A harbour contractor's inspection department surveys the concrete undersides of piled piers. Its crews now do this from a dinghy, lying on their backs between piles. They need a radio-controlled boat that goes under the deck, lights the concrete and films it from below while the operator stays on the quay. The department will build the boats for its own crews.

The boat works in salt water, wind ripple and darkness. It will touch piles and footings. Two people carry it from a van. Losing one control radio must not lose the boat, and anyone beside it must be able to stop every drive at once. The crews hold licences for control on 2.4 GHz and 350 MHz, and for video on 5.6 GHz.

They keep their present camera: body 133 × 84 × 50 mm, lens 70 mm across and 84 mm long, with a 1/4-20 UNC tripod socket.

This is a mid-priced professional tool; reliability counts for more than the last saving. The department's own boat and machinery workshop has machining, sheet metal, welding, printing, laminating and plastics forming. It buys castings, mouldings, electronics and special processes outside.

| Need | Target or limit |
|---|---|
| Volume | 10 a year |
| Overall size | 2.5 × 1.25 × 0.75 m at most |
| Mass, ready to launch | 60 kg at most |
| Clear height over still water | 0.8 m |
| Draught | 150 mm at most |
| Filming run | 0.5 m/s for 2 h, lights on |
| On-board supply | 24 V |
| Camera load | 1 kg |
| View | any bearing without unwinding; overhead, held steady through 20° of roll or pitch; down to the horizon in calm water |
| Live picture | at 80 m |
| Push against a pile, stern or side | 200 N |
| Grounding or setting down, lowest point | 300 N |

**Design reasoning**

**What the pier decides**

The 0.8 m headroom and 150 mm draught squeeze the boat from both sides. The camera must look straight up, so it needs the highest clear place on board, while the propellers must work in very little water. The heaviest loads are not thrust. They are 300 N on the lowest point, 200 N against a pile, and the whole weight hanging from two handles.

**One hull with side floats**

A catamaran is the obvious steady platform. The camera unit, from its lowest cover to the top of its window, is 444 mm tall. On a cross-deck 150 mm above the water it would reach 594 mm before any structure is added. In a single hull the unit reaches down into the hatch opening, to 125 mm above the water, and the top is 569 mm above water, which leaves 231 mm for waves.

The single hull gains stiffness in roll from two foam floats, 134 mm across, 487 mm off the centre line. Each is about a third under at rest. Pressing one fully under adds about 10 litres, so 98 N × 0.487 m = 48 N m of righting moment.

**Propellers in 104 mm of water**

One propeller with the disc area of two 80 mm ones would be 113 mm across. With equal water above it and a guard ring below, it would draw about 137 mm, and a single motor failure would strand the boat under the pier. I take two of 80 mm.

Their tips are only 19 mm below the surface, so a plate 130 mm wide lies over each to keep air out. A ring guards the blades and a skeg takes the ground.

Each pod holds a 50 × 25 mm frameless 24 V motor directly on the propeller shaft, with no gears to seal or oil. At 3,800 rpm the propeller takes 0.7 N m of the motor's 0.75 N m, or 0.7 × 398 rad/s = 280 W. I estimate 55 N of thrust from each; thrust, torque and motor heat are still to be tested.

**Steering, and running aground**

Fixed pods steered by opposed thrust would give 55 N × 0.368 m = 20 N m. Turning both pods 35° gives 110 N × sin 35° × 0.9 m = 57 N m, so the pods steer.

Each hangs on a hollow 19.8 mm leg in two plastic bushes, 35.5 mm between centres. Designing for 100 N of thrust per pod, the bushes of one leg carry 261 N and 161 N. At a friction of 0.2 and 9.9 mm radius, two legs need 1.7 N m. One servo, rated 4 N m, works the port leg by a pushrod, and a tie rod brings the starboard leg along.

A 300 N grounding on the skeg bends the leg at the lower bush: 300 N × 102 mm / 641 mm³ = 48 MPa. Welded 6061 yields at roughly 110 MPa. An aluminium plate inside the transom and two knees carry the load into the hull.

**Keeping the lens on the concrete**

Geared servos would be cheaper, but their backlash shows in a close picture. I use three equal direct drives of 0.75 N m for yaw, roll and pitch.

Balance makes that enough. Each axis passes within 3 mm of the centre of mass that it turns, so roll, with about 3.6 kg, needs 3.6 × 9.81 × 0.003 = 0.11 N m to hold. The camera slides on rods to find its balance, and its battery sits on the fork as a counterweight. The roll shaft's front bearing sees about 200 N against a 3.4 kN rating.

Yaw passes its cable through a slip ring and turns endlessly. Roll and pitch have rubber-sleeved stops at ±27° and at −92° and +32° from overhead; the controller halts 2° earlier. The unit stands on four rubber dampers on a welded aluminium bridge over the batteries.

Balancing yaw puts the pitch axis 38 mm to one side of the dome's upright axis. How far that distorts the picture is open: a grid must be filmed through the dome, and if it shows, the axis must be centred with a counterweight.

**One dome as the weather seal**

Sealing three moving axes means three rubbing seals and their friction. A blown acrylic dome of 490 mm covers the whole unit, and two plain gaskets, at its flange and under the hatch, do the work of the rubbing seals. The dome stands on the hatch, so four rubber latches free both together and open up camera and batteries.

**Fending off**

A rail of 14.3 mm tube runs round the boat. Its stern lies 600 mm behind the last arms. Taken as a frame held at those arms, 200 N at the middle gives 24.6 N m at the edge of the centre sleeve, and 24.6 N m / 215 mm³ = 114 MPa in the aged 6061. As welded it would yield at 110, so samples must prove the ageing.

Sideways, the floats' hoops of 25 × 6.35 mm strip take the push. In strip of 4.76 mm I estimate 83 MPa, close to the yield of 5052 beside a weld and over its guaranteed 65 MPa. The thicker strip sees 83 × (4.76 / 6.35)² = 47 MPa, which a push test must prove. Midway between the arms the rail takes 200 N × 0.819 m / 8 = 20.5 N m, or 95 MPa, and an arm up to 200 N × 74 mm / 168 mm³ = 88 MPa.

**Two hours of light and thrust**

Propulsion and services have separate batteries, so a flat drive pack cannot take away steering or picture. Three 24 V 10 Ah lithium-ion packs drive the propellers: over two hours they allow 15 A on average, against about 34 A at full thrust (two shafts at 280 W, with just under 70% efficiency).

Two 12.8 V 30 Ah batteries in series run the rest, except the camera and its transmitter, which have a 7.4 V pack of their own. Twelve lamps draw 180 W, or 7.5 A, and everything together about 12 A, so two hours use 24 of 30 Ah.

Either control receiver can steer, and the throttles go to neutral if both fall silent. One stop button, within 0.75 m of either side, cuts propellers, servo and gimbal.

**Making ten a year**

Ten boats cannot pay for injection tools, and hand-laid laminate costs hours on every hull. Hull, deck and hatch are vacuum-formed in 4.5 mm ABS on simple moulds. That asks for sloping sides, 3° from upright at the steepest, and generous radii. Their low stiffness is made up locally with a bonded floor and tapped backing plates.

Most sheet parts are laser-cut, round parts turned, and leg brackets and hubs milled from block. Propellers and the more awkward holders are sintered in nylon. Each pod's housing is bored only after leg and skeg are welded on, because welding would pull finished bearing seats out of line.

**Cables, assembly and service**

Motor leads rise through the hollow legs, are potted at the top, and end in plugs behind the hatch; a leg comes out once its plugs, boot and tiller are taken off. Most other cables pass the deck through glands.

Floor, stern gear, batteries and electrics go into the open hull. The fitted deck is bonded on, and the gimbal follows through the hatch opening. Rail, marks, lamps and floats come last. Drive packs lift straight out; the service batteries then slide forward from under the gimbal. Pod caps come off by four screws each.

**Check against the brief**

- Size: met, 2,209 × 1,116 × 662 mm over rail, float cords and dome.
- Mass: 0.7 kg under the limit by estimate, so open until weighed. The pieces add up to 59.3 kg, of which 11.2 kg is drive and service batteries. With NiMH drive packs of 3.7 kg instead of lithium-ion ones of 1.6 kg it would be 59.3 + 3 × 2.1 = 65.6 kg; the price is dearer packs, a charger of their own and propeller tips about 1 mm nearer the surface. The sum leaves out about 1.2 kg of cables, but counts the floats' 29.4 litres of foam at 150 kg/m³. I choose polyethylene foam of 45 kg/m³, which is 3.1 kg lighter, so 59.3 kg stands as the upper figure.
- Headroom: met, 569 mm above still water.
- Draught: met by estimate, 104 mm at the skegs; to be confirmed afloat.
- Two hours at 0.5 m/s: met for lights and services by the sum above, and for the camera, which takes 4 of its pack's 10 Ah; propulsion to be tested.
- 24 V supply: met, except for the camera and its transmitter on their 7.4 V pack. May that pack stay, as it is also the counterweight?
- Camera load of 1 kg: met on torque, 0.11 of 0.75 N m.
- View: range met overhead, with 25° each way in roll and at least 30° in pitch; steadiness is to be tested afloat. Straight ahead the middle of the picture stays 0.7° above the horizon, as the boat trims 11 mm by the stern in 895 mm; the controller must allow 91°. Nothing is left for the boat's own pitching, and the dome's rim enters a wide picture: will that do?
- Video at 80 m: to be tested. The aerials stand about half a metre above the water.
- 200 N pushes: stern to be tested; side met by the sums above, 47 MPa against 65 in the hoops and 95 against 110 in the rail, and to be tested, welds first.
- 300 N grounding: to be tested. The leg has margin at 48 MPa, but its weld to the pod and the bonded transom are unproven.
- Carrying by two: 59.3 kg puts 291 N on each of two handles; the bonded backing plates under them are to be tested.
- Salt water: zinc anodes guard the pods; corrosion and shaft seals are to be tested.
- Ten a year: suited by process; not costed.

Two weak spots stay open. The propeller tips are close to the surface: if they draw air in ripple, the pods must go deeper. And there is a drain plug but no bilge pump: does the department want one?

The stern rail is no lifting grip, yet hands will reach for it and the boat could be dropped. So each half of it bears a reflective label, "Do not lift here", and each of the four handles one that says "Lift here". Clear film over the print makes them last. Labels alone don't settle it: the rail bears 100 N of lift, and half the boat weighs 291 N. It needs stays, or a proper grip at the stern.

design.py (build123d, millimetres) builds the pieces and their assembly, and ends with product, the parts list, where each made piece names the folder of its shop programs. Part 1 of 5:

FILE: design.py
"""Radio-controlled boat that films the undersides of piers. x to port, y aft, z up."""

import functools
import math

from build123d import *


UP = (Align.CENTER, Align.CENTER, Align.MIN)
DOWN = (Align.CENTER, Align.CENTER, Align.MAX)
SIDES = (1, -1)  # port, starboard
CLEAR = {3: 3.4, 4: 4.5, 5: 5.5, 6: 6.6}  # clearance holes, ISO 273 medium
PITCH = {3: 0.5, 4: 0.7, 5: 0.8, 6: 1, 8: 1.25, 12: 1.5, 20: 1}
WASHERS = {4: (4.3, 9, 0.8), 5: (5.3, 10, 1), 8: (8.4, 16, 1.6)}  # ISO 7089
BOND, SLIDING, TIGHT = 0.03, 0.015, 0.005  # of bearing seats: play for retaining compound, play of H7, and interference of k5
SHEET, PLATE, THICK_PLATE = 1.9, 3.04, 4.76  # stock gauges

# Mouldings. An outline is its port corners (x, y, radius), bow first. Their ABS is capped with acrylic against the sun
WALL = 4.5
DRAFT, SKIRT_DRAFT = 5, 15
DECK_Z, SKIRT_Z = 170, 157
DECK = [(80, -1000, 185), (264, -820, 560), (383, -518, 1300), (430, -60, 3400), (393, 812, 165)]
STEP_Z, STEP_RUN = 186, 14
STEP = [(300, -535, 200), (366, -160, 900), (362, 380, 1500), (318, 775, 110)]
PLATFORM_Z, PLATFORM_RUN = 212, 16
PLATFORM = [(166, -416, 75), (176, -200, 30)]
HATCH_Z, HATCH_KNUCKLE_Z, HATCH_FOOT_Z = 303, 270, 253.5
HATCH = [(265, -160, 110), (304, 140, 900), (287, 490, 150)]
HATCH_SIDE_RUN = 13
END_SLOPE = 32  # of hatch and trunk, fore and aft
HATCH_END_RUN = (HATCH_Z - HATCH_KNUCKLE_Z) / math.tan(math.radians(END_SLOPE))
LEDGE_Z, LEDGE_OUT, TRUNK_SIDE_RUN = 250, 7, 13
COAMING_Z, COAMING_IN, HATCH_GASKET_T = 264, 9, 5
HATCH_RIM_DRAFT = 3
HATCH_LUG_L, HATCH_LUG_Z, HATCH_LUG_T = 40, 255.5, 5.2  # they leave the hatch 0.5 of play, half its margin on the gasket
FLANGE_IN, SHEER_IN = 9.5, 18  # the hull's flange and side, inside the deck's edge
CHINE_Z, KEEL_Z = 82, 26
FLARE, STEM_RAKE, TRANSOM_RAKE = 35, 66, 8
BOTTOM = [(32, -600, 50), (80, -520, 150), (142, -370, 400), (176, -170, 600), (172, 570, 50)]
FLANGE_Z = DECK_Z - WALL
TRANSOM_Y = DECK[-1][1] - SHEER_IN  # at the flange's underside

# Collar and dome
DOME_Y = 140
COLLAR_R, COLLAR_T, COLLAR_TOP = 295, 5, 411
SPIGOT_R, SPIGOT_Z = 283, 316
RING_R, RING_BORE_R, RING_LIP = 297, 242, 3
RING_T, RING_LEDGE_R, RING_LEDGE_T, RING_PILOT_R, RING_LEAD_IN = 14, 268, 6, COLLAR_R - COLLAR_T - 0.3, 1
RING_Z = COLLAR_TOP + RING_LIP
GASKET_T, GASKET_SQUEEZED, GASKET_W = 5, 3.4, 13
DOME_R, DOME_T, DOME_FLANGE_R = 245, 3, 265
DOME_Z = RING_Z + GASKET_SQUEEZED
CLIPS, CLIP_R = 8, 276
CLIP_W, CLIP_H, CLIP_NOSE_R, CLIP_TAIL_R = 30, 11, 252, 295
CLIP_ANGLES = [(k + 0.5) * 360 / CLIPS for k in range(CLIPS)]
CATCH_ANGLE = -54


# Hatch latches: distances down the hatch's slope from its top edge
LATCH_X, LATCH_SCREWS, LATCH_KEEPER, LATCH_GRIP = 128, (14, 34), 101, 152
KEEPER_DROP = (HATCH_KNUCKLE_Z - LEDGE_Z) * math.cos(math.radians(END_SLOPE)) - LEDGE_OUT * math.sin(math.radians(END_SLOPE))

# Guard rail, handles and floats
TUBE_D, TUBE_BEND = 14.287, 45  # 9/16 inch tube, for the rail and the gimbal's links
TUBE_WALL = 2.1
SPACER_H = 15
ARM_Z, ARM_T, ARM_W, ARM_PAD_W = DECK_Z + SPACER_H, 6.35, 25, 26
RAIL_X, RAIL_Z, RAIL_JOINT_Y = 531, ARM_Z + ARM_T + TUBE_D / 2, 20
BOW_RAIL = [((RAIL_X, RAIL_JOINT_Y, RAIL_Z), 0), ((RAIL_X, -180, RAIL_Z), 2000), ((486, -590, RAIL_Z), 900),
            ((305, -968, 218), 520), ((0, -1152, 277), 190)]  # corners and bend radii, port half
STERN_RAIL = [((RAIL_X, RAIL_JOINT_Y, RAIL_Z), 0), ((RAIL_X, 230, RAIL_Z), 2000), ((517, 550, RAIL_Z), 500), ((456, 1074, 270), TUBE_BEND), ((0, 1074, 270), 0)]
STAY_APEX, STAY_END_X = (0, -897, 222), 142
SLEEVE_D, SLEEVE_WALL, SLEEVE_L = 17.462, 1.5, 76
HANDLE_PITCH, HANDLE_FOOT_H, HANDLE_H = 160, 12, 48
LABEL_T, LIFT_LABEL, LIFT_LABEL_X = 0.4, (50, 16), -12  # on a handle's grip, clear of the lanyard
RAIL_LABEL_L, RAIL_LABEL_X = 140, 140  # on each half of the stern rail, beside its sleeve
HANDLES = {"fore": (362, -345, -7), "aft": (367, 474, 5)}  # port side: x, y, turn
FLOAT_X, FLOAT_D, FLOAT_BOW_Y = 487, 134, -416  # a float can be slid in its hoops; both are set abreast
HOOP_T, HOOP_W, HOOP_BORE = ARM_T, ARM_W, FLOAT_D - 6  # a hoop lies sunk in the foam, and fends off 200 N
LANYARD_D, LANYARD_ASIDE = 4, 18  # beside each hoop, toward the middle of the float
FLOAT_Z = ARM_Z - HOOP_T - HOOP_BORE / 2
FLOAT_RINGS, FLOAT_RING_L = 11, 96
NOSE_DISCS, NOSE_DISC_T = (118, 100, 80, 58), 12
PIPE_D, PIPE_WALL, FLOAT_BORE = 25.4, 2, 24.6  # the foam grips its pipe
TEE_Y, TEE_D, TEE_REACH, TEE_SOCKET = -492, 32, 38, 22
PIPE_FROM, PIPE_TO = TEE_Y + TEE_REACH - TEE_SOCKET - 10, FLOAT_BOW_Y + FLOAT_RINGS * FLOAT_RING_L + 10
DOWN_PIPE_L = 70

# Deck fittings: x, y, z of the foot, and the way (from +x) from a lamp to its pivot
ROUND_LAMP_D, ROUND_LAMP_REACH, ROUND_LAMP_FACE = 114, 68, 22
SQUARE_LAMP_W, SQUARE_LAMP_REACH, SQUARE_LAMP_FACE = 72, 26, 42
LUG_W, LOW_PIVOT_Z, TALL_PIVOT_Z = 34, 22, 58
ROUND_LAMPS = [((0, -502, STEP_Z), -90, 24), ((-32, 672, STEP_Z), -90, 45),  # with the tilt of the face
               *(((s * x, y, DECK_Z), 90 - 90 * s, 58) for s in SIDES for x, y in ((378, -190), (381, 274)))]
SQUARE_LAMPS = [((0, -374, PLATFORM_Z), -90), ((68, 700, STEP_Z), -90),
                *(((s * 300, -296, STEP_Z), 90 + 90 * s) for s in SIDES), *(((s * 384, 172, DECK_Z), 90 - 90 * s) for s in SIDES)]
BACKING, BACKING_T = (54, 14), 7.94  # tapped plates under the deck
GLANDS = {"receiver": (60, -326, PLATFORM_Z), "bow lamps": (-62, -322, PLATFORM_Z), "video": (-206, -352, STEP_Z),
          "whip": (124, 724, STEP_Z), "stern lamps": (-120, 724, STEP_Z),
          **{f"{name} {side}": (s * x, y, DECK_Z) for s, side in zip(SIDES, ("port", "starboard"))
             for name, x, y in (("fore lamps", 384, -92), ("aft lamps", 387, 92))}}
BLANK_PLUG = (387, 133, DECK_Z)
BOW_EYE, EYE_R, EYE_WIRE = (0, -926, DECK_Z), 20, 5
TIE_W, TIE_T, LASHING_X, CROSSBAR_TIE_YS = 3.6, 1.2, 3.1, (-575, -476, -393, -371)  # cable ties
DECK_SCREWS = [(-181, -384, STEP_Z), (-45, -633, DECK_Z), (-151, -770, DECK_Z)]  # they close spare fixing holes
GLAND_SEAL_T, GLAND_SEAL_SQUEEZED, HANDLE_WASHER_T = 2.5, 1.9, 2
COMPASS, PILOT_CAMERA = (-86, -794, DECK_Z), (0, -586, DECK_Z)
RECEIVER, RECEIVER_SIZE, RECEIVER_SCREWS = (88, -476, STEP_Z), (45, 54, 80), (-15, 15)
STOP_BUTTON, STOP_TRAVEL = (192, -450, STEP_Z), 5
MAST, WHIP = (-202, -441, STEP_Z), (212, 683, STEP_Z)
BASE_D, BASE_T, BASE_BOSS_D, BASE_H, BASE_FLOOR, BASE_SCREW_R = 76, 10, 38, 34, 8, 29
MAST_D, MAST_WALL, MAST_L = 22.225, 1.5, 278
CROSSBAR_D, CROSSBAR_WALL, CROSSBAR_Z, CROSSBAR_Y, CROSSBAR_L = 12.7, 1.5, 484, -478, 240
ANTENNA_YS = (-586, -382)
CASE_SIZE, CASE_Y, CASE_Z, CASE_BOLT_ZS = (72, 152, 130), -448, 302, (28, 102)
SADDLE_D, SADDLE_T, CORE_D, CORE_END = 16, 3.5, 19.05, 8  # on each side of the mast and inside it
PLUG_X, SENSOR_PLUG_X, PLUG_DOWN = 42, 13, 138  # the plugs of motors and thermistors, down the trunk's aft slope

# Outdrives and steering below the deck's edge
LEG_X, LEG_Y, POD_Z = 184, 895, 45
LEG_D, LEG_BORE, LEG_COLLAR_D, LEG_TOP = 19.8, 12.5, 24, 182  # the journal runs free in bushes that close as they are pressed in
LEG_LEADS, PHASE_D = ((9, -1.6), (2.5, 4.9)), 3.5  # diameter and way inboard in the bore of the motor cable, 3 x 4 mm2, and the thermistor's lead; one core
CUP_D, CUP_Z, BUNG_L, POTTING_L = 15, 155, 5, 16  # the leg's top is a cup for the resin, with a bung for its floor
STEER = 35
BRACKET_W, BRACKET_LOW, BRACKET_HIGH, BRACKET_BOLT_ZS = 32, 98, 142, (107, 133)
TRANSOM_PLATE, TRANSOM_PLATE_Z = (450, 62), 124
DRAIN_Y, DRAIN_D = 550, 16  # in the flat of the bottom, behind the limber slot
KNEE_X, KNEE_TOE_Y, KNEE_ZS = 169, 675, (96, 152)
BUSH_BORE, BUSH_D, BUSH_L, BUSH_FLANGE, BUSH_FLANGE_D = 20, 23, 11.5, 1.5, 30
TILLER_Z, TILLER_T, TILLER_FORE, TILLER_SIDE = BRACKET_HIGH + BUSH_FLANGE + 0.2, 12, 34, 36
ROD_END_W, ROD_END_REACH, ROD_END_THREAD = 8, 27, 9
BALL_LIFT = ROD_END_W / 2 + WASHERS[5][2]  # a washer lies between each ball and its arm
PUSH_Z, TIE_Z = TILLER_Z - BALL_LIFT, TILLER_Z + TILLER_T + BALL_LIFT
PUSH_X, PUSH_HOLE_D = LEG_X - TILLER_SIDE, 18
ROD_TUBE_D, ROD_TUBE_WALL = 7.938, 1.2
PUSH_SEAL, PUSH_SEAL_SQUEEZED = (5, 9, 3), 2.5  # it shuts the outboard end of the pushrod's tube
BRACE_D, BRACE_L, BRACE_Y, BRACE_Z = 9.525, 2 * LEG_X + BRACKET_W, 868, 116
BELLOWS_L, BELLOWS_FOLDS, BELLOWS_DS = 54, 6, (29, 18)  # its 42 of folds open to 74 and close to 17; the pushrod moves 21 each way
SERVO_X, SERVO_Y = PUSH_X - TILLER_SIDE, 700
SERVO_CASE, SERVO_DOWN, SERVO_EARS, SERVO_EAR_T = (65, 30, 48), 34, 83, 4
SERVO_ARM_TOP, SERVO_ARM_T = 24, 7  # above the underside of the servo's ears
SERVO_Z = PUSH_Z - BALL_LIFT - SERVO_ARM_TOP
SERVO_MID, SERVO_HOLES = -16.5, (75, 17)
SERVO_BOLT_Z, SERVO_BOLT_PITCH, SERVO_BRACKET_W, SERVO_BRACKET_BEND = 138, 26, 54, 1.5
# Along a pod, from its leg. The motor lies ahead of the leg, so that the pod's side force balances that of skeg and guard.
POD_D, POD_BORE, POD_TIP, POD_SEAMS, POD_TAIL = 58, 50, -97, {-1: -71, 1: 38}, 66
POD_STACK, POD_WINDING = (-47, -22), 4
POD_BEARINGS, POD_END_PLAY = (-58, 48), 0.3
SEAL_AT, SEAL_W, TRACK_D = 57, 7, 10
PROP_D, PROP_PITCH, PROP_BLADES, PROP_PIN_AT, PROP_HUB = 80, 80, 3, 71, (68.5, 93.5)  # 55 N at 3800 rpm and 0.7 N m
PROP_SEAT_D, PROP_SHAFT_END = 9, 106
GUARD_T, GUARD_AT, GUARD_W = 2.28, 68, 28
GUARD_D = PROP_D + 4 + 2 * GUARD_T
VENTILATION_PLATE = [(16, -26, 18), (65, 45, 60), (65, 135, 30)]  # port corners; it keeps the propeller from drawing air
SKEG_ROOT, SKEG_TOE, SKEG_HEEL_H = (-16, 14), 16, 8

# Inside the hull
FLOOR_Z, FLOOR_T, FLOOR_W, FLOOR_YS = KEEL_Z + WALL, 10, 320, (-180, 536)
FLOOR_TOP = FLOOR_Z + FLOOR_T
# The drive packs lift straight out through the hatch; the lamp batteries then slide forward from under the gimbal.
LAMP_BATTERY, LAMP_BATTERY_Y, LAMP_BAR_Y = (77, 181, 167), 100, 50
DRIVE_BATTERY = (68, 170, 125)
DRIVE_BATTERY_Y = LAMP_BATTERY_Y - (LAMP_BATTERY[1] + DRIVE_BATTERY[1]) / 2
DRIVE_BAR_Y, TERMINAL_IN, TERMINAL_D, TERMINAL_H = DRIVE_BATTERY_Y - 30, 14, 12, 6
BAR_W, BAR_T, STUD_X, STUD_ABOVE, BATTERY_PLAY = 30, 10, 114, 21, 1  # the cases are drawn at their largest
INSERT_D, INSERT_L, LIMBER_W = 5, 8, 14
PAD_T, PAD_SQUEEZED = 5, 3.5
BRIDGE_HALF, BRIDGE_L, FOOT_W = 132, 150, 26
BRIDGE_STRIP, BRIDGE_SILL, BRIDGE_WINDOW = 24, 26, (56, 70)  # what the windows leave of each leg; a window in the top
FRAME_IN, FRAME_BEAM, FRAME_POSTS, FRAME_FOOT = 4, 25, (10, 32), 8  # from the bridge's edge; depth; a post's width at foot and head; above the floor
SHELF_Y, SHELF_HALF, SHELF_L, SHELF_Z = 400, 124, 240, 72
RELAY_BOARD, RELAY_CORNER, RELAY_BOARD_Y, RELAY_HOLES, BOARD_T = (140, 90), 3, -66, (130, 80), 1.6
RELAY_LIFT, CANOPY_LIFT, CANOPY_T = 8, 30, 3
SOCKET_PITCH = 15  # along the relay board's fore (-1) and aft (1) edges, from starboard to port
SOCKET_ROWS = {-1: ("aft lamps starboard", "fore lamps starboard", "video", "bow lamps", "compass", "receiver", "fore lamps port", "aft lamps port"),
               1: ("supply", "stern lamps", "starboard throttle", "gimbal", "servo", "emergency receiver", "port throttle", "stop")}
SOCKETS = {name: ((k - (len(row) - 1) / 2) * SOCKET_PITCH, edge) for edge, row in SOCKET_ROWS.items() for k, name in enumerate(row)}
LATCHED_WAYS, WAY_PITCH = {"gimbal": 4, "servo": 3, "stop": 2}, 2.5  # Nano-Fit sockets
PEG_D, PEG_IN = 1.7, 3.1  # a peg stands before each of their outer ways
ESC, ESC_AT = (40, 80, 22), (94, 62)
BREAKER, BREAKER_AT = (34, 50, 34), (98, -66)
FUSE, FUSE_AT = (14, 30, 20), (-17, 62)
CONTACTOR, CONTACTOR_AT = (44, 50, 52), (-49, 62)
RADIO, RADIO_AT = (46, 70, 20), (16, 62)
CHOPPER, CHOPPER_AT = (30, 60, 24), (56, 62)
COMBINER, COMBINER_AT = (34, 60, 26), (138, -34)  # on the floor, under the hatch's opening
CHARGE_SOCKET, CHARGE_SOCKET_AT = (30, 40, 30), (-138, -34)
EAR = 8  # from a unit's case to its screws
LEAD_Z = SHELF_Z + RELAY_LIFT + BOARD_T + 3.5  # of the sockets' mouths
LANE_X, LANE_PITCH, GUIDE_YS, GUIDE_SEAT = 172, 8, (20, -140), 20  # the leads that run forward, and their guides

# Gimbal. In its own frame x is the pitch axis and y the roll axis. Each axis passes within 3 mm of the centre of mass of what it turns.
GIMBAL_Z, GIMBAL_TURN = 435, 40
YAW_OFFSET = 38  # along the roll axis, from the yaw axis to the pitch axis
DRIVE_D, DRIVE_L, DRIVE_PILOT_D, DRIVE_BOLT_R = 82, 36, 60, 37  # one size of direct drive inside
DRIVE_OUT, FLANGE_BOLT_R, SPIGOT_D, SPIGOT_H, SHAFT_BORE = 9, 15, 20, 5.5, 14
STATOR_D, STATOR_Z, SHIELD_Z, SHIELD_BOLT_R = 70, -15, -41.5, 38
WAVE_WASHERS, WAVE_WASHER_T, WAVE_WASHER_H = 2, 0.4, 1.6  # nested, they keep both bearings loaded under the gimbal's weight
REAR_BEARING_Z, PRELOAD_GAP, SHAFT_END_Z = -38, WAVE_WASHER_H + (WAVE_WASHERS - 1) * WAVE_WASHER_T, -45.5
DRIVER_D, DRIVER_HOLE_D, DRIVER_LIFT, DRIVER_BOLT_R, COVER_Z = 65, 14, 5, 27, -58
DRIVER_Z = SHIELD_Z - DRIVER_LIFT
DRIVER_ANGLES = (90, 210, 330)
ENCODER_RING, ENCODER_R = (18.04, 26, 5), 16  # the chip lies beside the ring, in 97 mT radial and 43 mT tangential, which its trim evens out
ENCODER_SEAT_Z = SHAFT_END_Z + ENCODER_RING[2]  # the bearing draws the magnet onto this shoulder
SOCKET_R, SOCKET_ANGLES, SOCKET_SIZE = 22, (30, 150), (6.4, 11, 9)
BUS_D = 3.6
SLIP_RING, SLIP_STUB, SLIP_SEAT_L, SLIP_SLEEVE_L = (12.4, 19.5), (5.5, 6), 8, 5  # a capsule in the yaw shaft, and its rotor's end
IDLER_L = 12
MOUNT_T, MOUNT_BLOCK = 5, (46, 76)
HUB = (54, 72, 20)
TUBE_HALF, TUBE_SEAT_D, TUBE_SEAT_L = 24, 14.4, 25  # twin tubes of each link, in reamed seats
YAW_FACE, ROLL_FACE, PITCH_FACE = 150, 135, 80  # from the frame's origin to the seat of each hub or cheek
GIMBAL_PLATE, GIMBAL_PLATE_WINDOW, DAMPER_AT, DAMPER_H = (196, 140), (34, 72), (82, 54), 20
DAMPER_THREAD = 6  # the depth of its tapped holes
GIMBAL_PLATE_Z = GIMBAL_Z - YAW_FACE - DRIVE_OUT
BRIDGE_Z = GIMBAL_PLATE_Z - DAMPER_H
CHEEK_T, CHEEK_H, CHEEK_TIP_X = 8, 46, 28
ROD_XS, ROD_Y, ROD_ZS, ROD_BLOCK_YS = (40, 66), 32, (-70, 122), (21, 47)
ROD_BRIDGE_T, ROD_BRIDGE_ZS, CAMERA_PLATE_W, CAMERA_PLATE_BOLT_X = 12, (-68, 72), 50, 15
CAMERA, CAMERA_Z, CAMERA_SCREW_Z, LENS_D, LENS_L = (133, 84, 50), -60, -34, 70, 84
CAMERA_BATTERY, CAMERA_BATTERY_Y = (70, 80, 42), 10  # it balances the pitch drive
TRAY_T, TRAY_RIM, STRAP_Y, STRAP_W, STRAP_T = 4, 2.5, 60, 20, 1.5
TRANSMITTER, TRANSMITTER_X, TRANSMITTER_EYE_X = (24, 14, 125), 72, 38
ROLL_LIMIT, PITCH_LIMITS = 27, (-92, 32)  # at the stops; the controller stays 2 degrees short of them. Yaw has none
POST_D, POST_L, BUMPER_D, BUMPER_H, PITCH_POST_R = 4, 12, 8, 6, 38  # a stop is a dowel in a rubber sleeve


def tan(angle):
    return math.tan(math.radians(angle))


def polar(radius, angle):
    return radius * math.cos(math.radians(angle)), radius * math.sin(math.radians(angle))


def outline(corners, z=0, side=0, fore=None, aft=None, wall=0, runs=(0, 0, 0)):
    """The rounded outline at height z, grown by so much at the sides, at the bow and at the stern, less a wall that slopes by `runs`."""
    fore, aft = (side if grow is None else grow for grow in (fore, aft))
    ring = [*corners, *((-x, y, r) for x, y, r in corners[::-1])]
    lines = []
    for (ax, ay, _), (bx, by, _) in zip(ring, ring[1:] + ring[:1]):
        out = Vector(by - ay, ax - bx).normalized()
        shares = Vector(1 - abs(out.Y), max(-out.Y, 0), max(out.Y, 0))
        grow = shares.dot(Vector(side, fore, aft)) - wall * math.hypot(1, shares.dot(Vector(runs)))
        lines.append((out.X, out.Y, out.X * ax + out.Y * ay + grow))
    points = [((c * e - b * f) / (a * e - b * d), (a * f - c * d) / (a * e - b * d))
              for (a, b, c), (d, e, f) in zip(lines[-1:] + lines, lines)]
    with BuildSketch() as sketch:
        with BuildLine():
            FilletPolyline(*points, radius=[r + side - wall * math.hypot(1, runs[0]) for _, _, r in ring], close=True)
        make_face()
    return sketch.face().moved(Location((0, 0, z)))


def slope(corners, z, grow, runs, at, wall):
    """The outline at height `at` of a sloping side, or of its inner face. At z it has grown by `grow`;
    going down it spreads by `runs` a millimetre (side, fore, aft)."""
    return outline(corners, at, *(g + run * (z - at) for g, run in zip(grow, runs)), wall, runs)


def terrace(corners, top, foot, grow, runs, wall):
    """A raised level of a moulding, whose top outline has grown by `grow`."""
    return [slope(corners, top, grow, runs, at, wall) for at in (foot, top - wall)]


def level(part, z, within=0.01):
    """The edges that run round at height z."""
    return part.edges().filter_by(lambda e: all(abs((e @ t).Z - z) < within for t in (0, 0.5, 1)))


def rim(part, z):
    """The outer edges of the flat face at height z."""
    return flat(part, z).outer_wire().edges()


def root(part, z):
    """The edges where a higher level rises from the flat face at height z."""
    return flat(part, z).inner_wires()[0].edges()


def flat(part, z):
    return part.faces().filter_by(lambda f: all(abs(v.Z - z) < 0.01 for v in f.vertices())).sort_by(SortBy.AREA)[-1]


def around(value):
    return value, value, value


def hole(at, along, d, depth, **more):
    """A drilled hole, from `at` along a direction."""
    return {"at": list(Vector(at)), "along": list(Vector(along).normalized()), "d": d, "depth": depth, **more}


def tapped(at, along, size, depth, through=False, **more):
    """A tapped hole with so much full thread; a blind one is drilled two pitches deeper."""
    pitch = PITCH[size]
    return hole(at, along, round(size - pitch, 1), depth + 2 * pitch, tap=size, tap_depth=depth, through=through, **more)


def bore(holes):
    """Cuts these holes in the piece that is being built."""
    cuts = []
    for h in holes:
        mouth = Plane(h["at"], z_dir=h["along"]).offset(-h.get("clear", 0))
        cuts.append(Solid.make_cylinder(h.get("ream", h["d"]) / 2, h["depth"] + h.get("clear", 0), mouth))
        if "tap" in h:
            cuts[-1] += Solid.make_cylinder(h["tap"] / 2, h["depth"] if h["through"] else h["tap_depth"], mouth)
        if "countersink" in h:
            cuts[-1] += Solid.make_cone(h["countersink"] / 2, 0, h["countersink"] / 2, mouth)
    if cuts:
        add(cuts, mode=Mode.SUBTRACT)


def thread(d, start, end, male=False, pitch=None):
    return {"male": male, "d": d, "pitch": pitch or PITCH[d], "from": list(Vector(start)), "to": list(Vector(end))}


def threads(holes):
    return [thread(h["tap"], h["at"], Vector(h["at"]) + Vector(h["along"]) * h["tap_depth"]) for h in holes if "tap" in h]


def turned(*profiles):
    """Revolves a section, given as (diameter, z) points, about z in the piece that is being built."""
    with BuildSketch(Plane.XZ) as section:
        with BuildLine():
            Polyline(*[(d / 2, z) for profile in profiles for d, z in profile], close=True)
        make_face()
    revolve(section.sketch, Axis.Z)


def folded(path, t, width, corner, inside=1):
    """A strip of sheet along y, bent to a path of (x, z) points at half its thickness, with rounded ends; its inside radius is given in thicknesses."""
    with BuildSketch(Plane.XZ) as section:
        with BuildLine():
            FilletPolyline(*path, radius=(inside + 0.5) * t)
        trace(line_width=t)
    with BuildPart() as strip:
        extrude(section.sketch, amount=width / 2, both=True)
        tips = [Vector(x, y, z) for x, z in (path[0], path[-1]) for y in (-width / 2, width / 2)]
        fillet([strip.edges().sort_by(lambda e: (e @ 0.5 - tip).length)[0] for tip in tips], corner)
    return strip.part


def centre_line(corners):
    """Straights and bends through corners ((x, y, z), radius)."""
    points, edges = [Vector(p) for p, _ in corners], []
    here = points[0]
    for before, corner, after, (_, radius) in zip(points, points[1:], points[2:], corners[1:]):
        come, go = (corner - before).normalized(), (after - corner).normalized()
        reach = radius * tan(come.get_angle(go) / 2)
        edges += [Edge.make_line(here, corner - come * reach), Edge.make_tangent_arc(corner - come * reach, come, here := corner + go * reach)]
    return Wire([*edges, Edge.make_line(here, points[-1])])


def bent_tube(corners):
    path = centre_line(corners)
    with BuildPart() as tube:
        with BuildSketch(Plane(path @ 0, z_dir=path % 0)):
            Circle(TUBE_D / 2)
            Circle(TUBE_D / 2 - TUBE_WALL, mode=Mode.SUBTRACT)
        sweep(path=path)
    return tube.part


def cut_tube(d, wall, length, holes=()):
    with BuildPart() as tube:
        Cylinder(d / 2, length, align=UP)
        Cylinder(d / 2 - wall, length, align=UP, mode=Mode.SUBTRACT)
        bore(holes)
    return tube.part


def mirrored(corners):
    return [((-x, y, z), radius) for (x, y, z), radius in corners]


def crossing(corners, axis, value):
    """The point of a tube's centre line, on its first half if its ends mirror each other, where that coordinate has this value."""
    path = centre_line(corners)
    return min((path @ (k / 4000) for k in range(2001 if corners[0][0][0] == -corners[-1][0][0] else 4001)), key=lambda p: abs(tuple(p)[axis] - value))


def facing(at, z_dir, x_dir=None):
    return Plane(at, z_dir=z_dir, x_dir=x_dir).location


def point(place, x=0, y=0, z=0):
    return (place * Pos(x, y, z)).position


def way(place, x=0, y=0, z=1):
    return point(place, x, y, z) - place.position


def square(radius, first=45):
    """Four places on a bolt circle."""
    return [polar(radius, first + 90 * k) for k in range(4)]


def corners_of(width, length):
    return [(x * width / 2, y * length / 2) for x in SIDES for y in SIDES]


def transom(x, z):
    """A place on the transom's outer face, with z pointing out of it and x to port."""
    return facing((x, TRANSOM_Y - (FLANGE_Z - WALL - z) * tan(TRANSOM_RAKE), z), (0, 1, -tan(TRANSOM_RAKE)), (1, 0, 0))


def hatch_slope(x, end):
    """A place on the hatch's top edge, fore (-1) or aft (1), with x pointing down the slope and z out of it."""
    run, drop = polar(1, END_SLOPE)
    return facing((x, HATCH[0 if end < 0 else -1][1], HATCH_Z), (0, end * drop, run), (0, end * run, -drop))


def through_wall(place, d):
    """A hole through a moulding, square to its outer face."""
    return hole(place.position, way(place, z=-1), d, WALL + 2, clear=1)


# ---------------------------------------------------------------- mouldings

KNUCKLE = (HATCH_SIDE_RUN, HATCH_END_RUN, HATCH_END_RUN)  # the hatch's widest outline, beyond its top


@functools.cache
def deck_form(wall, past=0):
    """The deck as a solid: its outside, or with `wall` the room under it, which runs `past` both trimmed edges."""
    step_run, platform_run = STEP_RUN / (STEP_Z - DECK_Z), PLATFORM_RUN / (PLATFORM_Z - STEP_Z)
    trunk_runs = (TRUNK_SIDE_RUN / (LEDGE_Z - STEP_Z), 1 / tan(END_SLOPE), 1 / tan(END_SLOPE))
    foot = STEP_Z - wall - 0.05  # the platform's blend runs out just under the step's top
    edge = 0.9 * wall  # the sheet stays thickest on the edges that meet the tool first
    trunk = [(x, y, radius - wall / 4) for x, y, radius in HATCH]  # keeps the wall even where side and end meet
    with BuildPart() as form:
        loft(terrace(DECK, DECK_Z, SKIRT_Z - past, around(0), around(tan(SKIRT_DRAFT)), wall), ruled=True)
        loft(terrace(STEP, STEP_Z, DECK_Z - wall, around(-STEP_RUN), around(step_run), wall), ruled=True)
        loft(terrace(trunk, LEDGE_Z, STEP_Z - wall, [g + LEDGE_OUT for g in KNUCKLE], trunk_runs, wall), ruled=True)
        loft([slope(HATCH, LEDGE_Z, [g - COAMING_IN for g in KNUCKLE], around(tan(DRAFT)), z, wall)
              for z in (LEDGE_Z - wall, COAMING_Z + past)], ruled=True)
        fillet(rim(form, DECK_Z - wall), 12 - edge)
        fillet(root(form, DECK_Z - wall), 8 + wall)
        fillet(rim(form, STEP_Z - wall), 12 - edge)
        fillet(root(form, STEP_Z - wall), 8 + wall)
        fillet(rim(form, LEDGE_Z - wall), 10 - edge)
        fillet(root(form, LEDGE_Z - wall), 4 + wall)
        with BuildPart() as platform:
            loft(terrace(PLATFORM, PLATFORM_Z, STEP_Z - wall - 1, around(-PLATFORM_RUN), around(platform_run), wall), ruled=True)
            fillet(rim(platform, PLATFORM_Z - wall), 14 - wall)
            extrude(outline(PLATFORM, foot, 16), amount=2, dir=(0, 0, -1))
            fillet(root(platform, foot), 8 + wall)
    return form.part


def hatch_rim(z, wall):
    return slope(HATCH, HATCH_KNUCKLE_Z, [g - 0.5 for g in KNUCKLE], around(tan(HATCH_RIM_DRAFT)), z, wall)


def hatch_form(wall, past=0):
    runs = [g / (HATCH_Z - HATCH_KNUCKLE_Z) for g in KNUCKLE]
    with BuildPart() as form:
        loft(terrace(HATCH, HATCH_Z, HATCH_FOOT_Z - past - 5, around(0), runs, wall), ruled=True)
        loft([hatch_rim(z, wall) for z in (HATCH_FOOT_Z - past, HATCH_Z)], ruled=True, mode=Mode.INTERSECT)
        fillet(level(form, HATCH_KNUCKLE_Z, 4), 8 - wall)
        fillet(rim(form, HATCH_Z - wall), 8 - wall)
        with Locations((0, DOME_Y, HATCH_Z - wall)):
            high = SPIGOT_Z + past - HATCH_Z + wall
            Cone(SPIGOT_R - wall + wall * tan(DRAFT), SPIGOT_R - wall - (high - wall) * tan(DRAFT), high, align=UP)
        fillet(root(form, HATCH_Z - wall), 2 + wall)
    return form.part


@functools.cache
def hull_form(wall, margin=0):
    """The hull as a solid with its flange, which is `margin` wider than when trimmed; with `wall`, the room in it."""
    runs = [-tan(angle) for angle in (FLARE, STEM_RAKE, TRANSOM_RAKE)]
    chine, sheer = CHINE_Z + wall * 0.85, FLANGE_Z - WALL + wall
    with BuildPart() as form:
        loft([outline(BOTTOM, KEEL_Z + wall), *(slope(DECK, FLANGE_Z - WALL, around(-SHEER_IN), runs, z, wall) for z in (chine, sheer))], ruled=True)
        extrude(outline(DECK, sheer, margin - FLANGE_IN), amount=WALL, dir=(0, 0, 1))
        fillet(level(form, KEEL_Z + wall), 20 - wall)
        fillet(level(form, chine), 14 - wall)
        fillet(root(form, sheer), 3 + wall)
    return form.part


LATCHES = [hatch_slope(s * LATCH_X, end) for end in (-1, 1) for s in SIDES]
MOTOR_PLUGS, SENSOR_PLUGS = ([hatch_slope(s * x, 1) * Pos(PLUG_DOWN, 0, -KEEPER_DROP) for s in SIDES] for x in (PLUG_X, SENSOR_PLUG_X))
HANDLE_PLACES = {(end, s): Pos(s * x, y, DECK_Z) * Rot(0, 0, 90 + s * turn) for s in SIDES for end, (x, y, turn) in HANDLES.items()}
HANDLE_FEET = [place * Pos(x * HANDLE_PITCH / 2, 0, 0) for place in HANDLE_PLACES.values() for x in SIDES]
BASE_SCREWS = [polar(BASE_SCREW_R, angle) for angle in (75, 195, 315)]
# M6 bolts into backing plates, which lie athwartships in the middle and like the nearest handle at the sides
BACKED = [*(Pos(x, y, z) * Rot(0, 0, 90 + math.copysign(1, x) * HANDLES["fore" if y < 0 else "aft"][2] if abs(x) > LATCH_X else 0)
            for (x, y, z), *_ in ROUND_LAMPS + SQUARE_LAMPS), *HANDLE_FEET, Pos(BOW_EYE)]
DECK_HOLES = [*(through_wall(place, CLEAR[6]) for place in BACKED),
              *(through_wall(Pos(at), 12.2) for at in (*GLANDS.values(), BLANK_PLUG)),
              *(through_wall(latch * Pos(LATCH_KEEPER, 0, -KEEPER_DROP), CLEAR[4]) for latch in LATCHES),
              *(through_wall(plug, 20.5) for plug in MOTOR_PLUGS),
              *(through_wall(Pos(base) * Pos(at), CLEAR[5]) for base in (MAST, WHIP) for at in BASE_SCREWS),
              *(through_wall(Pos(RECEIVER) * Pos(0, y), CLEAR[4]) for y in RECEIVER_SCREWS),
              *(through_wall(place, 10.2) for place in (Pos(COMPASS), Pos(PILOT_CAMERA), *SENSOR_PLUGS)),
              *(through_wall(Pos(at), CLEAR[4]) for at in DECK_SCREWS),
              through_wall(Pos(STOP_BUTTON), 22.5)]
HATCH_HOLES = [through_wall(latch * Pos(down, 0, 0), CLEAR[4]) for latch in LATCHES for down in LATCH_SCREWS]
SERVO_BOLTS = [transom(SERVO_X + s * SERVO_BOLT_PITCH / 2, SERVO_BOLT_Z) for s in SIDES]
BELLOWS, DRAIN = transom(PUSH_X, PUSH_Z), facing((0, DRAIN_Y, KEEL_Z), (0, 0, -1), (0, 1, 0))
TRANSOM_HOLES = [*(through_wall(transom(s * LEG_X, z), CLEAR[6]) for s in SIDES for z in BRACKET_BOLT_ZS),
                 *(through_wall(bolt, CLEAR[5]) for bolt in SERVO_BOLTS), through_wall(BELLOWS, PUSH_HOLE_D)]
HULL_HOLES = [*TRANSOM_HOLES, through_wall(DRAIN, DRAIN_D)]


def make_hull():
    with BuildPart() as hull:
        add(hull_form(0))
        add(hull_form(WALL, 10), mode=Mode.SUBTRACT)
        bore(HULL_HOLES)
    return hull.part


def make_deck():
    with BuildPart() as deck:
        add(deck_form(0))
        add(deck_form(WALL, 2), mode=Mode.SUBTRACT)
        bore(DECK_HOLES)
    return deck.part


def make_hatch():
    with BuildPart() as hatch:
        add(hatch_form(0))
        add(hatch_form(WALL, 2), mode=Mode.SUBTRACT)
        bore(HATCH_HOLES)
    return hatch.part


def make_hatch_gasket():
    """The hatch's rim squeezes it by 30%."""
    with BuildPart() as gasket:
        extrude(outline(HATCH, 0, *(g + 1.5 for g in KNUCKLE)), amount=HATCH_GASKET_T, dir=(0, 0, 1))
        extrude(outline(HATCH, 0, *(g - 6 for g in KNUCKLE)), amount=HATCH_GASKET_T, dir=(0, 0, 1), mode=Mode.SUBTRACT)
    return gasket.part


def hatch_lug_places():
    """The middle of each straight inside the hatch's rim, with y up and x inward."""
    inside = hatch_rim(HATCH_LUG_Z, WALL)
    for edge in inside.edges().filter_by(GeomType.LINE):
        inward = (edge % 0.5).cross(Vector(0, 0, 1))
        inward *= math.copysign(1, inward.dot(inside.center() - edge @ 0.5))
        yield facing(edge @ 0.5, inward.cross(Vector(0, 0, 1)), inward)


HATCH_LUG_H = COAMING_Z - HATCH_LUG_Z
HATCH_LUG = [(0, 0), (2.5, 0), (HATCH_LUG_T, 5.5), (HATCH_LUG_T, HATCH_LUG_H), (HATCH_LUG_H * tan(HATCH_RIM_DRAFT), HATCH_LUG_H)]


def make_hatch_lug():
    """Its ramp slides down the coaming, and leads the hatch's rim onto the middle of the gasket."""
    with BuildPart() as lug:
        with BuildSketch():
            Polygon(*HATCH_LUG, align=None)
        extrude(amount=HATCH_LUG_L / 2, both=True)
    return lug.part


def make_collar():
    return cut_tube(2 * COLLAR_R, COLLAR_T, COLLAR_TOP - HATCH_Z)


RING_HOLES = [tapped((*polar(CLIP_R, angle), RING_T), (0, 0, -1), 4, 9.5) for angle in (*CLIP_ANGLES, CATCH_ANGLE)]  # blind, for they lie outside the gasket


def make_dome_ring():
    """It is let into the collar as far as its lip. The gasket lies on its ledge."""
    lip, ledge = RING_T - RING_LIP, RING_T - RING_LEDGE_T
    section = [(RING_BORE_R, RING_T), (RING_R, RING_T), (RING_R, lip), (RING_PILOT_R, lip), (RING_PILOT_R, RING_LEAD_IN),
               (RING_PILOT_R - RING_LEAD_IN, 0), (RING_LEDGE_R, 0), (RING_LEDGE_R, ledge), (RING_BORE_R, ledge)]
    with BuildPart() as ring:
        turned([(2 * r, z) for r, z in section])
        bore(RING_HOLES)
    return ring.part


def make_dome_gasket():
    return cut_tube(2 * DOME_FLANGE_R - 4, GASKET_W, GASKET_T)


def make_dome():
    """Blown free of any tool, so that the camera looks through unmarked faces. Its wall is drawn even"""
    with BuildPart() as dome:
        with BuildSketch(Plane.XZ) as section:
            Circle(DOME_R)
            Rectangle(DOME_R, DOME_R, align=Align.MIN, mode=Mode.INTERSECT)
            Rectangle(DOME_FLANGE_R, DOME_T, align=Align.MIN)
            Circle(DOME_R - DOME_T, mode=Mode.SUBTRACT)
            fillet(section.vertices().sort_by_distance((DOME_R, DOME_T, 0))[0], 3)
            fillet(section.vertices().sort_by_distance((DOME_R - DOME_T, 0, 0))[0], 3 + DOME_T)
        revolve(axis=Axis.Z)
    return dome.part


def make_dome_clip():
    """Its heel stands on the ring and centres the dome; its toe holds the flange down on the gasket."""
    toe = GASKET_SQUEEZED + DOME_T
    with BuildPart() as clip:
        with Locations((CLIP_NOSE_R - CLIP_R, 0, 0)):
            Box(CLIP_TAIL_R - CLIP_NOSE_R, CLIP_W, CLIP_H, align=(Align.MIN, Align.CENTER, Align.MIN))
        fillet(clip.edges().filter_by(Axis.Z), 2)
        with Locations((-CLIP_R, 0, 0)):
            Cylinder(DOME_FLANGE_R + 0.8, toe, align=UP, mode=Mode.SUBTRACT)
        Hole(CLEAR[4] / 2)
    return clip.part


# ---------------------------------------------------------------- guard rail and floats

WHOLE_BOW_RAIL = BOW_RAIL + mirrored(BOW_RAIL[-2::-1])
BOW_STRAIGHT = centre_line(WHOLE_BOW_RAIL).edges().filter_by(GeomType.LINE)[len(BOW_RAIL) - 2]  # a sleeve joins two sections in its middle
FORE_RAIL = [*BOW_RAIL[:-1], (tuple(BOW_STRAIGHT @ 0.5), 0)]
NOSE_RAIL = [FORE_RAIL[-1], BOW_RAIL[-1], *mirrored(FORE_RAIL[-1:])]


def stay_corners():
    """A vee from the rail's two bow sleeves to the bow eye; its ends stop at their walls."""
    rail, meet = centre_line(WHOLE_BOW_RAIL), crossing(WHOLE_BOW_RAIL, 0, STAY_END_X)
    along = (meet - Vector(STAY_APEX)).normalized()
    skew = abs(along.dot(rail.tangent_at(meet)))
    end = meet - along * ((SLEEVE_D + TUBE_D * skew) / 2 / math.sqrt(1 - skew**2))
    return [(tuple(end), 0), (STAY_APEX, TUBE_BEND), ((-end.X, end.Y, end.Z), 0)]


def make_bow_rail():
    return bent_tube(NOSE_RAIL)


def make_port_fore_rail():
    return bent_tube(FORE_RAIL)


def make_starboard_fore_rail():
    with BuildPart() as rail:
        add(mirror(make_port_fore_rail(), Plane.YZ, mode=Mode.PRIVATE))
    return rail.part


def make_port_stern_rail():
    return bent_tube(STERN_RAIL)


def make_starboard_stern_rail():
    with BuildPart() as rail:
        add(mirror(make_port_stern_rail(), Plane.YZ, mode=Mode.PRIVATE))
    return rail.part


def make_bow_stay():
    return bent_tube(stay_corners())


def make_rail_sleeve():
    return cut_tube(SLEEVE_D, SLEEVE_WALL, SLEEVE_L)


def rail_arm(end):
    """A pad under the handle, with an arm that reaches out under the rail."""
    x, y, turn = HANDLES[end]
    reach = crossing(WHOLE_BOW_RAIL if end == "fore" else STERN_RAIL, 1, y).X - x + TUBE_D / 2
    with BuildPart() as arm:
        with BuildSketch() as shape:
            RectangleRounded(ARM_PAD_W, HANDLE_PITCH + ARM_PAD_W, 6, rotation=turn)
            Rectangle(round(reach), ARM_W, align=(Align.MIN, Align.CENTER))
            fillet(shape.vertices().filter_by(lambda v: abs(abs(v.Y) - ARM_W / 2) < 0.01), 4)
            with Locations(*[polar(s * HANDLE_PITCH / 2, 90 + turn) for s in SIDES]):
                Circle(CLEAR[6] / 2, mode=Mode.SUBTRACT)
        extrude(amount=ARM_T)
    return arm.part


def make_fore_rail_arm():
    return rail_arm("fore")


def make_aft_rail_arm():
    return rail_arm("aft")


def make_float_hoop():
    return cut_tube(HOOP_BORE + 2 * HOOP_T, HOOP_T, HOOP_W)


def make_float_ring():
    return cut_tube(FLOAT_D, (FLOAT_D - FLOAT_BORE) / 2, FLOAT_RING_L)


def make_nose_disc(d):
    return cut_tube(d, (d - FLOAT_BORE) / 2, NOSE_DISC_T)


def make_float_pipe():
    return cut_tube(PIPE_D, PIPE_WALL, PIPE_TO - PIPE_FROM)


def make_down_pipe():
    return cut_tube(PIPE_D, PIPE_WALL, DOWN_PIPE_L)


# ---------------------------------------------------------------- deck fittings

BACKING_HOLES = [tapped((0, 0, BACKING_T), (0, 0, -1), 6, BACKING_T, through=True)]


def make_backing_plate():
    with BuildPart() as plate:
        with BuildSketch():
            RectangleRounded(*BACKING, 5)
        extrude(amount=BACKING_T)
        bore(BACKING_HOLES)
    return plate.part


LAMP_BRACKET_W = 22


def lamp_bracket_path(pivot_z):
    x, top = (LUG_W + SHEET) / 2, pivot_z + LAMP_BRACKET_W / 2
    return [(-x, top), (-x, SHEET / 2), (x, SHEET / 2), (x, top)]


def lamp_bracket(pivot_z):
    with BuildPart() as bracket:
        add(folded(lamp_bracket_path(pivot_z), SHEET, LAMP_BRACKET_W, 9))
        with Locations(Location((0, 0, pivot_z), (0, 90, 0)), (0, 0, 0)):
            Cylinder(CLEAR[6] / 2, 2 * LUG_W, mode=Mode.SUBTRACT)
    return bracket.part


def make_low_lamp_bracket():
    return lamp_bracket(LOW_PIVOT_Z)


def make_tall_lamp_bracket():
    return lamp_bracket(TALL_PIVOT_Z)


BASE_SOCKET_D = 22.4
BASE_OUTSIDE = [(BASE_BOSS_D - 2, BASE_H), (BASE_BOSS_D, BASE_H - 1), (BASE_BOSS_D, BASE_T), (BASE_D - 2, BASE_T), (BASE_D, BASE_T - 1), (BASE_D, 0)]
BASE_INSIDE = [(BASE_SOCKET_D + 1.6, BASE_H), (BASE_SOCKET_D, BASE_H - 0.8), (BASE_SOCKET_D, BASE_FLOOR), (6, BASE_FLOOR), (6, 0)]
BASE_SET_Z = 22
BASE_HOLES = [*(hole((*at, BASE_T), (0, 0, -1), CLEAR[5], BASE_T + 2) for at in BASE_SCREWS),
              tapped((BASE_BOSS_D / 2, 0, BASE_SET_Z), (-1, 0, 0), 4, 9, through=True)]


def make_mast_base():
    with BuildPart() as base:
        turned(BASE_OUTSIDE, BASE_INSIDE[::-1])
        bore(BASE_HOLES)
    return base.part


MAST_FOOT_Z = STEP_Z + BASE_FLOOR
MAST_HOLES = [hole((-MAST_D / 2, 0, CASE_Z + z - MAST_FOOT_Z), (1, 0, 0), CLEAR[5], MAST_D + 2) for z in CASE_BOLT_ZS]


def make_mast():
    return cut_tube(MAST_D, MAST_WALL, MAST_L, MAST_HOLES)


CORE_L = CASE_BOLT_ZS[1] - CASE_BOLT_ZS[0] + 2 * CORE_END
CORE_HOLES = [hole((-CORE_D / 2, 0, z), (1, 0, 0), CLEAR[5], CORE_D + 2) for z in (CORE_END, CORE_L - CORE_END)]


def make_mast_core():
    """It keeps the video case's screws from crushing the mast"""
    with BuildPart() as core:
        Cylinder(CORE_D / 2, CORE_L, align=UP)
        bore(CORE_HOLES)
    return core.part


def make_crossbar():
    return cut_tube(CROSSBAR_D, CROSSBAR_WALL, CROSSBAR_L)


def make_mast_tee():
    seat = MAST_FOOT_Z + MAST_L - CROSSBAR_Z
    with BuildPart() as tee:
        Cylinder(11, 56, rotation=(90, 0, 0))
        Cylinder(10, 14, align=DOWN)
        with Locations((0, 0, -6)):
            Cone(14.5, 9, 6, align=UP)
            Cylinder(14.5, 24, align=DOWN)
        Cylinder(CROSSBAR_D / 2 + 0.15, 56, rotation=(90, 0, 0), mode=Mode.SUBTRACT)
        with Locations((0, 0, seat)):
            Cylinder(MAST_D / 2 + 0.15, 30, align=DOWN, mode=Mode.SUBTRACT)
    return tee.part


# ---------------------------------------------------------------- outdrives; a pod's z points aft from the leg, and its y down

# Nose and bearing carrier close the housing. The screws' land is wider than the seal's bore, so an O-ring passes the holes untouched.
CAP_LAND_D, CAP_SEAL_D, CAP_LAND_L, CAP_L = 52.4, 51, 10, 18
CAP_SCREW_IN, CAP_SCREW_ANGLES = 5.5, (30, 150, 210, 330)
RING_GROOVE_D, RING_GROOVE_W, RING_GROOVE_IN = 47.8, 2.7, 14.5  # for an O-ring 47 x 2
BORE_LEAD = 30  # of the lead-ins from one bore to the next
POD_ROOM_D, LEG_SEAT, LEG_SPIGOT_D = 47.8, 26.5, 18  # the leg's shoulder is measured from the pod's axis


def from_seam(end, depth):
    """So far into the housing from its fore (-1) or aft (1) end."""
    return POD_SEAMS[end] - end * depth


def cap_spigot(end):
    land, seal = CAP_LAND_D - 0.04, CAP_SEAL_D - 0.04
    steps = ((seal - 1.2, CAP_L), (seal, CAP_L - 0.6), (seal, CAP_LAND_L), (land, CAP_LAND_L - 1), (land, 0), (POD_D, 0), (POD_D, -2))
    return [(d, from_seam(end, depth)) for d, depth in steps]


def cap_mouth(end):
    land, seal = CAP_LAND_D + 0.05, CAP_SEAL_D + 0.05
    steps = ((land + 1, 0), (land, 0.5), (land, CAP_LAND_L), (seal, CAP_LAND_L + (land - seal) / 2 / tan(BORE_LEAD)), (seal, CAP_L + 1))
    return [(d, from_seam(end, depth)) for d, depth in steps]


def cap_screws(end, d):
    """Where the screws cross that diameter, and their way in."""
    return [((*polar(d / 2, angle), from_seam(end, CAP_SCREW_IN)), (*polar(-1, angle), 0)) for angle in CAP_SCREW_ANGLES]


def ring_groove(end):
    """Cuts the O-ring's groove in the cap that is being built."""
    with BuildSketch(Plane.XZ) as section:
        with Locations((RING_GROOVE_D / 2, from_seam(end, RING_GROOVE_IN))):
            Rectangle(3, RING_GROOVE_W, align=(Align.MIN, Align.CENTER))
    revolve(section.sketch, Axis.Z, mode=Mode.SUBTRACT)


NOSE_ARC, NOSE_OUTSIDE = 26, cap_spigot(-1)  # radius of the nose's flank, which runs into a flat for the anode
NOSE_FULL_AT = NOSE_OUTSIDE[-1][1]
NOSE_TIP_D = 2 * (POD_D / 2 - NOSE_ARC + math.sqrt(NOSE_ARC**2 - (NOSE_FULL_AT - POD_TIP) ** 2))
# Sliding seat for a 688 bearing
NOSE_INSIDE = [(17, from_seam(-1, CAP_L)), (16 + SLIDING, from_seam(-1, CAP_L - 0.5)), (16 + SLIDING, POD_BEARINGS[0] - POD_END_PLAY),
               (13.5, POD_BEARINGS[0] - POD_END_PLAY), (13.5, POD_BEARINGS[0] - 3)]
NOSE_HOLES = [*(tapped(*screw, 3, 6) for screw in cap_screws(-1, CAP_LAND_D)), tapped((0, 0, POD_TIP), (0, 0, 1), 6, 12)]


def make_pod_nose():
    with BuildPart() as nose:
        with BuildSketch(Plane.XZ):
            with BuildLine():
                Polyline((NOSE_TIP_D / 2, POD_TIP), (0, POD_TIP), (0, NOSE_INSIDE[-1][1]), *[(d / 2, z) for d, z in NOSE_INSIDE[::-1] + NOSE_OUTSIDE])
                TangentArc((POD_D / 2, NOSE_FULL_AT), (NOSE_TIP_D / 2, POD_TIP), tangent=(0, -1))
            make_face()
        revolve(axis=Axis.Z)
        ring_groove(-1)
        bore(NOSE_HOLES)
    return nose.part

# Seat for the stator, and behind it the room for its leads
HOUSING_FRONT = [*cap_mouth(-1), (POD_BORE + 0.05, from_seam(-1, CAP_L + 1 + (CAP_SEAL_D - POD_BORE) / 2 / tan(BORE_LEAD))),
                 (POD_BORE + 0.05, POD_STACK[1]), (POD_ROOM_D, POD_STACK[1])]
HOUSING_REAR = [*cap_mouth(1), (POD_ROOM_D, from_seam(1, CAP_L + 1))]
LEG_SOCKET = [hole((0, -POD_D / 2, 0), (0, 1, 0), LEG_COLLAR_D + 0.5, POD_D / 2 - LEG_SEAT), hole((0, -POD_D / 2, 0), (0, 1, 0), LEG_SPIGOT_D, 9)]
HOUSING_HOLES = [hole(*screw, CLEAR[3], 5, countersink=6.8) for end in POD_SEAMS for screw in cap_screws(end, POD_D)]


def make_pod_housing():
    """Its ends and seats are finished after leg and skeg have been welded on."""
    with BuildPart() as housing:
        turned([(POD_D, POD_SEAMS[1]), (POD_D, POD_SEAMS[-1])], HOUSING_FRONT, HOUSING_REAR[::-1])
        bore(LEG_SOCKET + HOUSING_HOLES)
    return housing.part


POD_ROTOR = (POD_STACK[0] - 2, POD_STACK[1] + 2)
LEAD_GUARD_D, LEAD_GUARD_WALL, LEAD_GUARD_ZS = 31.75, 1.5, (POD_ROTOR[1] + 1.5, from_seam(1, CAP_L - 8))
CARRIER_OUTSIDE = [*cap_spigot(1), (28, POD_TAIL)]
# Seats for the lead guard, a 6901 bearing that slides in, and a 10 x 19 x 7 shaft seal; the room between these two is packed with marine grease
CARRIER_INSIDE = [(LEAD_GUARD_D + 1.2, from_seam(1, CAP_L)), (LEAD_GUARD_D + 0.2, from_seam(1, CAP_L - 0.5)), (LEAD_GUARD_D + 0.2, LEAD_GUARD_ZS[1]),
                  (25, LEAD_GUARD_ZS[1]), (25, POD_BEARINGS[1] - 1), (24 + SLIDING, POD_BEARINGS[1]), (24 + SLIDING, POD_BEARINGS[1] + 6),
                  (21, POD_BEARINGS[1] + 6), (19, SEAL_AT), (19, SEAL_AT + SEAL_W), (12, SEAL_AT + SEAL_W), (12, POD_TAIL)]
CARRIER_HOLES = [tapped(*screw, 3, 6) for screw in cap_screws(1, CAP_LAND_D)]


def make_bearing_carrier():
    """The pod's tail cone. It draws off aft, through the guard, with the shaft seal in it."""
    with BuildPart() as carrier:
        turned(CARRIER_OUTSIDE, CARRIER_INSIDE[::-1])
        ring_groove(1)
        bore(CARRIER_HOLES)
    return carrier.part


def make_lead_guard():
    """It walls the motor's leads off from rotor and shaft."""
    return cut_tube(LEAD_GUARD_D, LEAD_GUARD_WALL, LEAD_GUARD_ZS[1] - LEAD_GUARD_ZS[0])


def make_propeller_guard():
    return cut_tube(GUARD_D, GUARD_T, GUARD_W)


def make_ventilation_plate():
    """Its y points aft from the leg."""
    with BuildPart() as plate:
        extrude(outline(VENTILATION_PLATE), amount=GUARD_T, dir=(0, 0, 1))
        Hole(LEG_COLLAR_D / 2 + 0.1)
    return plate.part


def make_skeg():
    """Its x points aft from the leg, and its y up. It lifts the pod over what it meets, and the boat stands on it ashore."""
    belly, (fore, aft) = POD_Z - POD_D / 2, SKEG_ROOT
    with BuildPart() as skeg:
        with BuildSketch() as side:
            Polygon((fore, belly), (fore, belly - 3), (SKEG_TOE, 0), (GUARD_AT, 0), (GUARD_AT, SKEG_HEEL_H), (aft, belly), align=None)
            fillet(side.vertices().sort_by_distance((SKEG_TOE, 0, 0))[0], 30)
        extrude(amount=THICK_PLATE)
    return skeg.part


PROP_BAR_D, PROP_SHOULDER_D = 14.287, 14
TRACK_AT, RELIEF_D, RELIEF_W = POD_BEARINGS[1] + 7, 9.6, 1.1  # the seal's ground track, and the groove that the wheel runs out in
PROP_SHAFT_FRONT = [(7.2, POD_BEARINGS[0]), (8 + TIGHT, POD_BEARINGS[0] + 0.4), (8 + TIGHT, POD_BEARINGS[0] + 5), (10.4, POD_BEARINGS[0] + 5),
                    (11.97, POD_BEARINGS[0] + 6.5), (11.97, POD_ROTOR[1]), (PROP_BAR_D, POD_ROTOR[1])]
# It steps down aft: the bearing passes over the seal's track, and the lips over the pin's hole, without touching them
PROP_SHAFT_REAR = [(6.4, PROP_SHAFT_END), (8, PROP_SHAFT_END - 0.8), (8, PROP_HUB[1] - 3), (PROP_SEAT_D, PROP_HUB[1] - 3.5), (PROP_SEAT_D, POD_TAIL + 2),
                   (TRACK_D, POD_TAIL), (TRACK_D, TRACK_AT), (11.2, TRACK_AT), (12 + TIGHT, TRACK_AT - 0.8), (12 + TIGHT, POD_BEARINGS[1]),
                   (PROP_SHOULDER_D, POD_BEARINGS[1]), (PROP_BAR_D, POD_BEARINGS[1] - 0.5)]
PROP_SHAFT_HOLES = [hole((PROP_SEAT_D / 2, 0, PROP_PIN_AT), (-1, 0, 0), 2.8, PROP_SEAT_D + 2, ream=3)]
PROP_THREAD = thread(8, (0, 0, PROP_SHAFT_END), (0, 0, PROP_HUB[1] - 1), male=True)


def make_propeller_shaft():
    with BuildPart() as shaft:
        turned([(0, POD_BEARINGS[0])], PROP_SHAFT_FRONT, PROP_SHAFT_REAR[::-1], [(0, PROP_SHAFT_END)])
        with BuildSketch(Plane.XZ) as relief:
            with Locations((RELIEF_D / 2, TRACK_AT)):
                Rectangle(1, RELIEF_W, align=Align.MIN)
        revolve(relief.sketch, Axis.Z, mode=Mode.SUBTRACT)
        bore(PROP_SHAFT_HOLES)
    return shaft.part


BLADE = [(9, 17, 4.4), (17, 24, 3.6), (25, 30, 2.8), (33, 27, 2.2), (37.5, 17, 1.8), (PROP_D / 2, 6, 1.4)]  # radius, chord, thickness


@functools.cache
def make_port_propeller():
    """Left-handed: going ahead, the two propellers turn outward at the top."""
    middle, seat = sum(PROP_HUB) / 2, PROP_SEAT_D + 0.3
    with BuildPart() as blade:
        for radius, chord, thick in BLADE:
            lead = math.atan2(PROP_PITCH, 2 * math.pi * radius)
            with BuildSketch(Plane((0, radius, middle), x_dir=(math.cos(lead), 0, math.sin(lead)), z_dir=(0, 1, 0))):
                Ellipse(chord / 2, thick / 2)
        loft()
    with BuildPart() as propeller:
        turned([(seat, PROP_HUB[0]), (27, PROP_HUB[0]), (27, middle), (22, PROP_HUB[1]), (8.4, PROP_HUB[1]), (8.4, PROP_HUB[1] - 2.4), (seat, PROP_HUB[1] - 2.4)])
        with PolarLocations(0, PROP_BLADES):
            add(blade.part)
        with Locations((0, 0, PROP_PIN_AT + 1.5)):
            Box(19, 3.3, 6, align=DOWN, mode=Mode.SUBTRACT)  # for the drive pin
    return propeller.part


def make_starboard_propeller():
    with BuildPart() as propeller:
        add(mirror(make_port_propeller(), Plane.YZ, mode=Mode.PRIVATE))
    return propeller.part


LEG_SHOULDER = BRACKET_LOW - BUSH_FLANGE - 0.1
LEG_UPPER = [(LEG_D - 1.6, LEG_TOP), (LEG_D, LEG_TOP - 0.8), (LEG_D, LEG_SHOULDER), (LEG_COLLAR_D, LEG_SHOULDER)]
LEG_FOOT = POD_Z + POD_ROOM_D / 2
LEG_LOWER = [(LEG_SPIGOT_D - 0.9, LEG_FOOT), (LEG_SPIGOT_D - 0.1, LEG_FOOT + 0.4), (LEG_SPIGOT_D - 0.1, POD_Z + LEG_SEAT), (LEG_COLLAR_D, POD_Z + LEG_SEAT)]
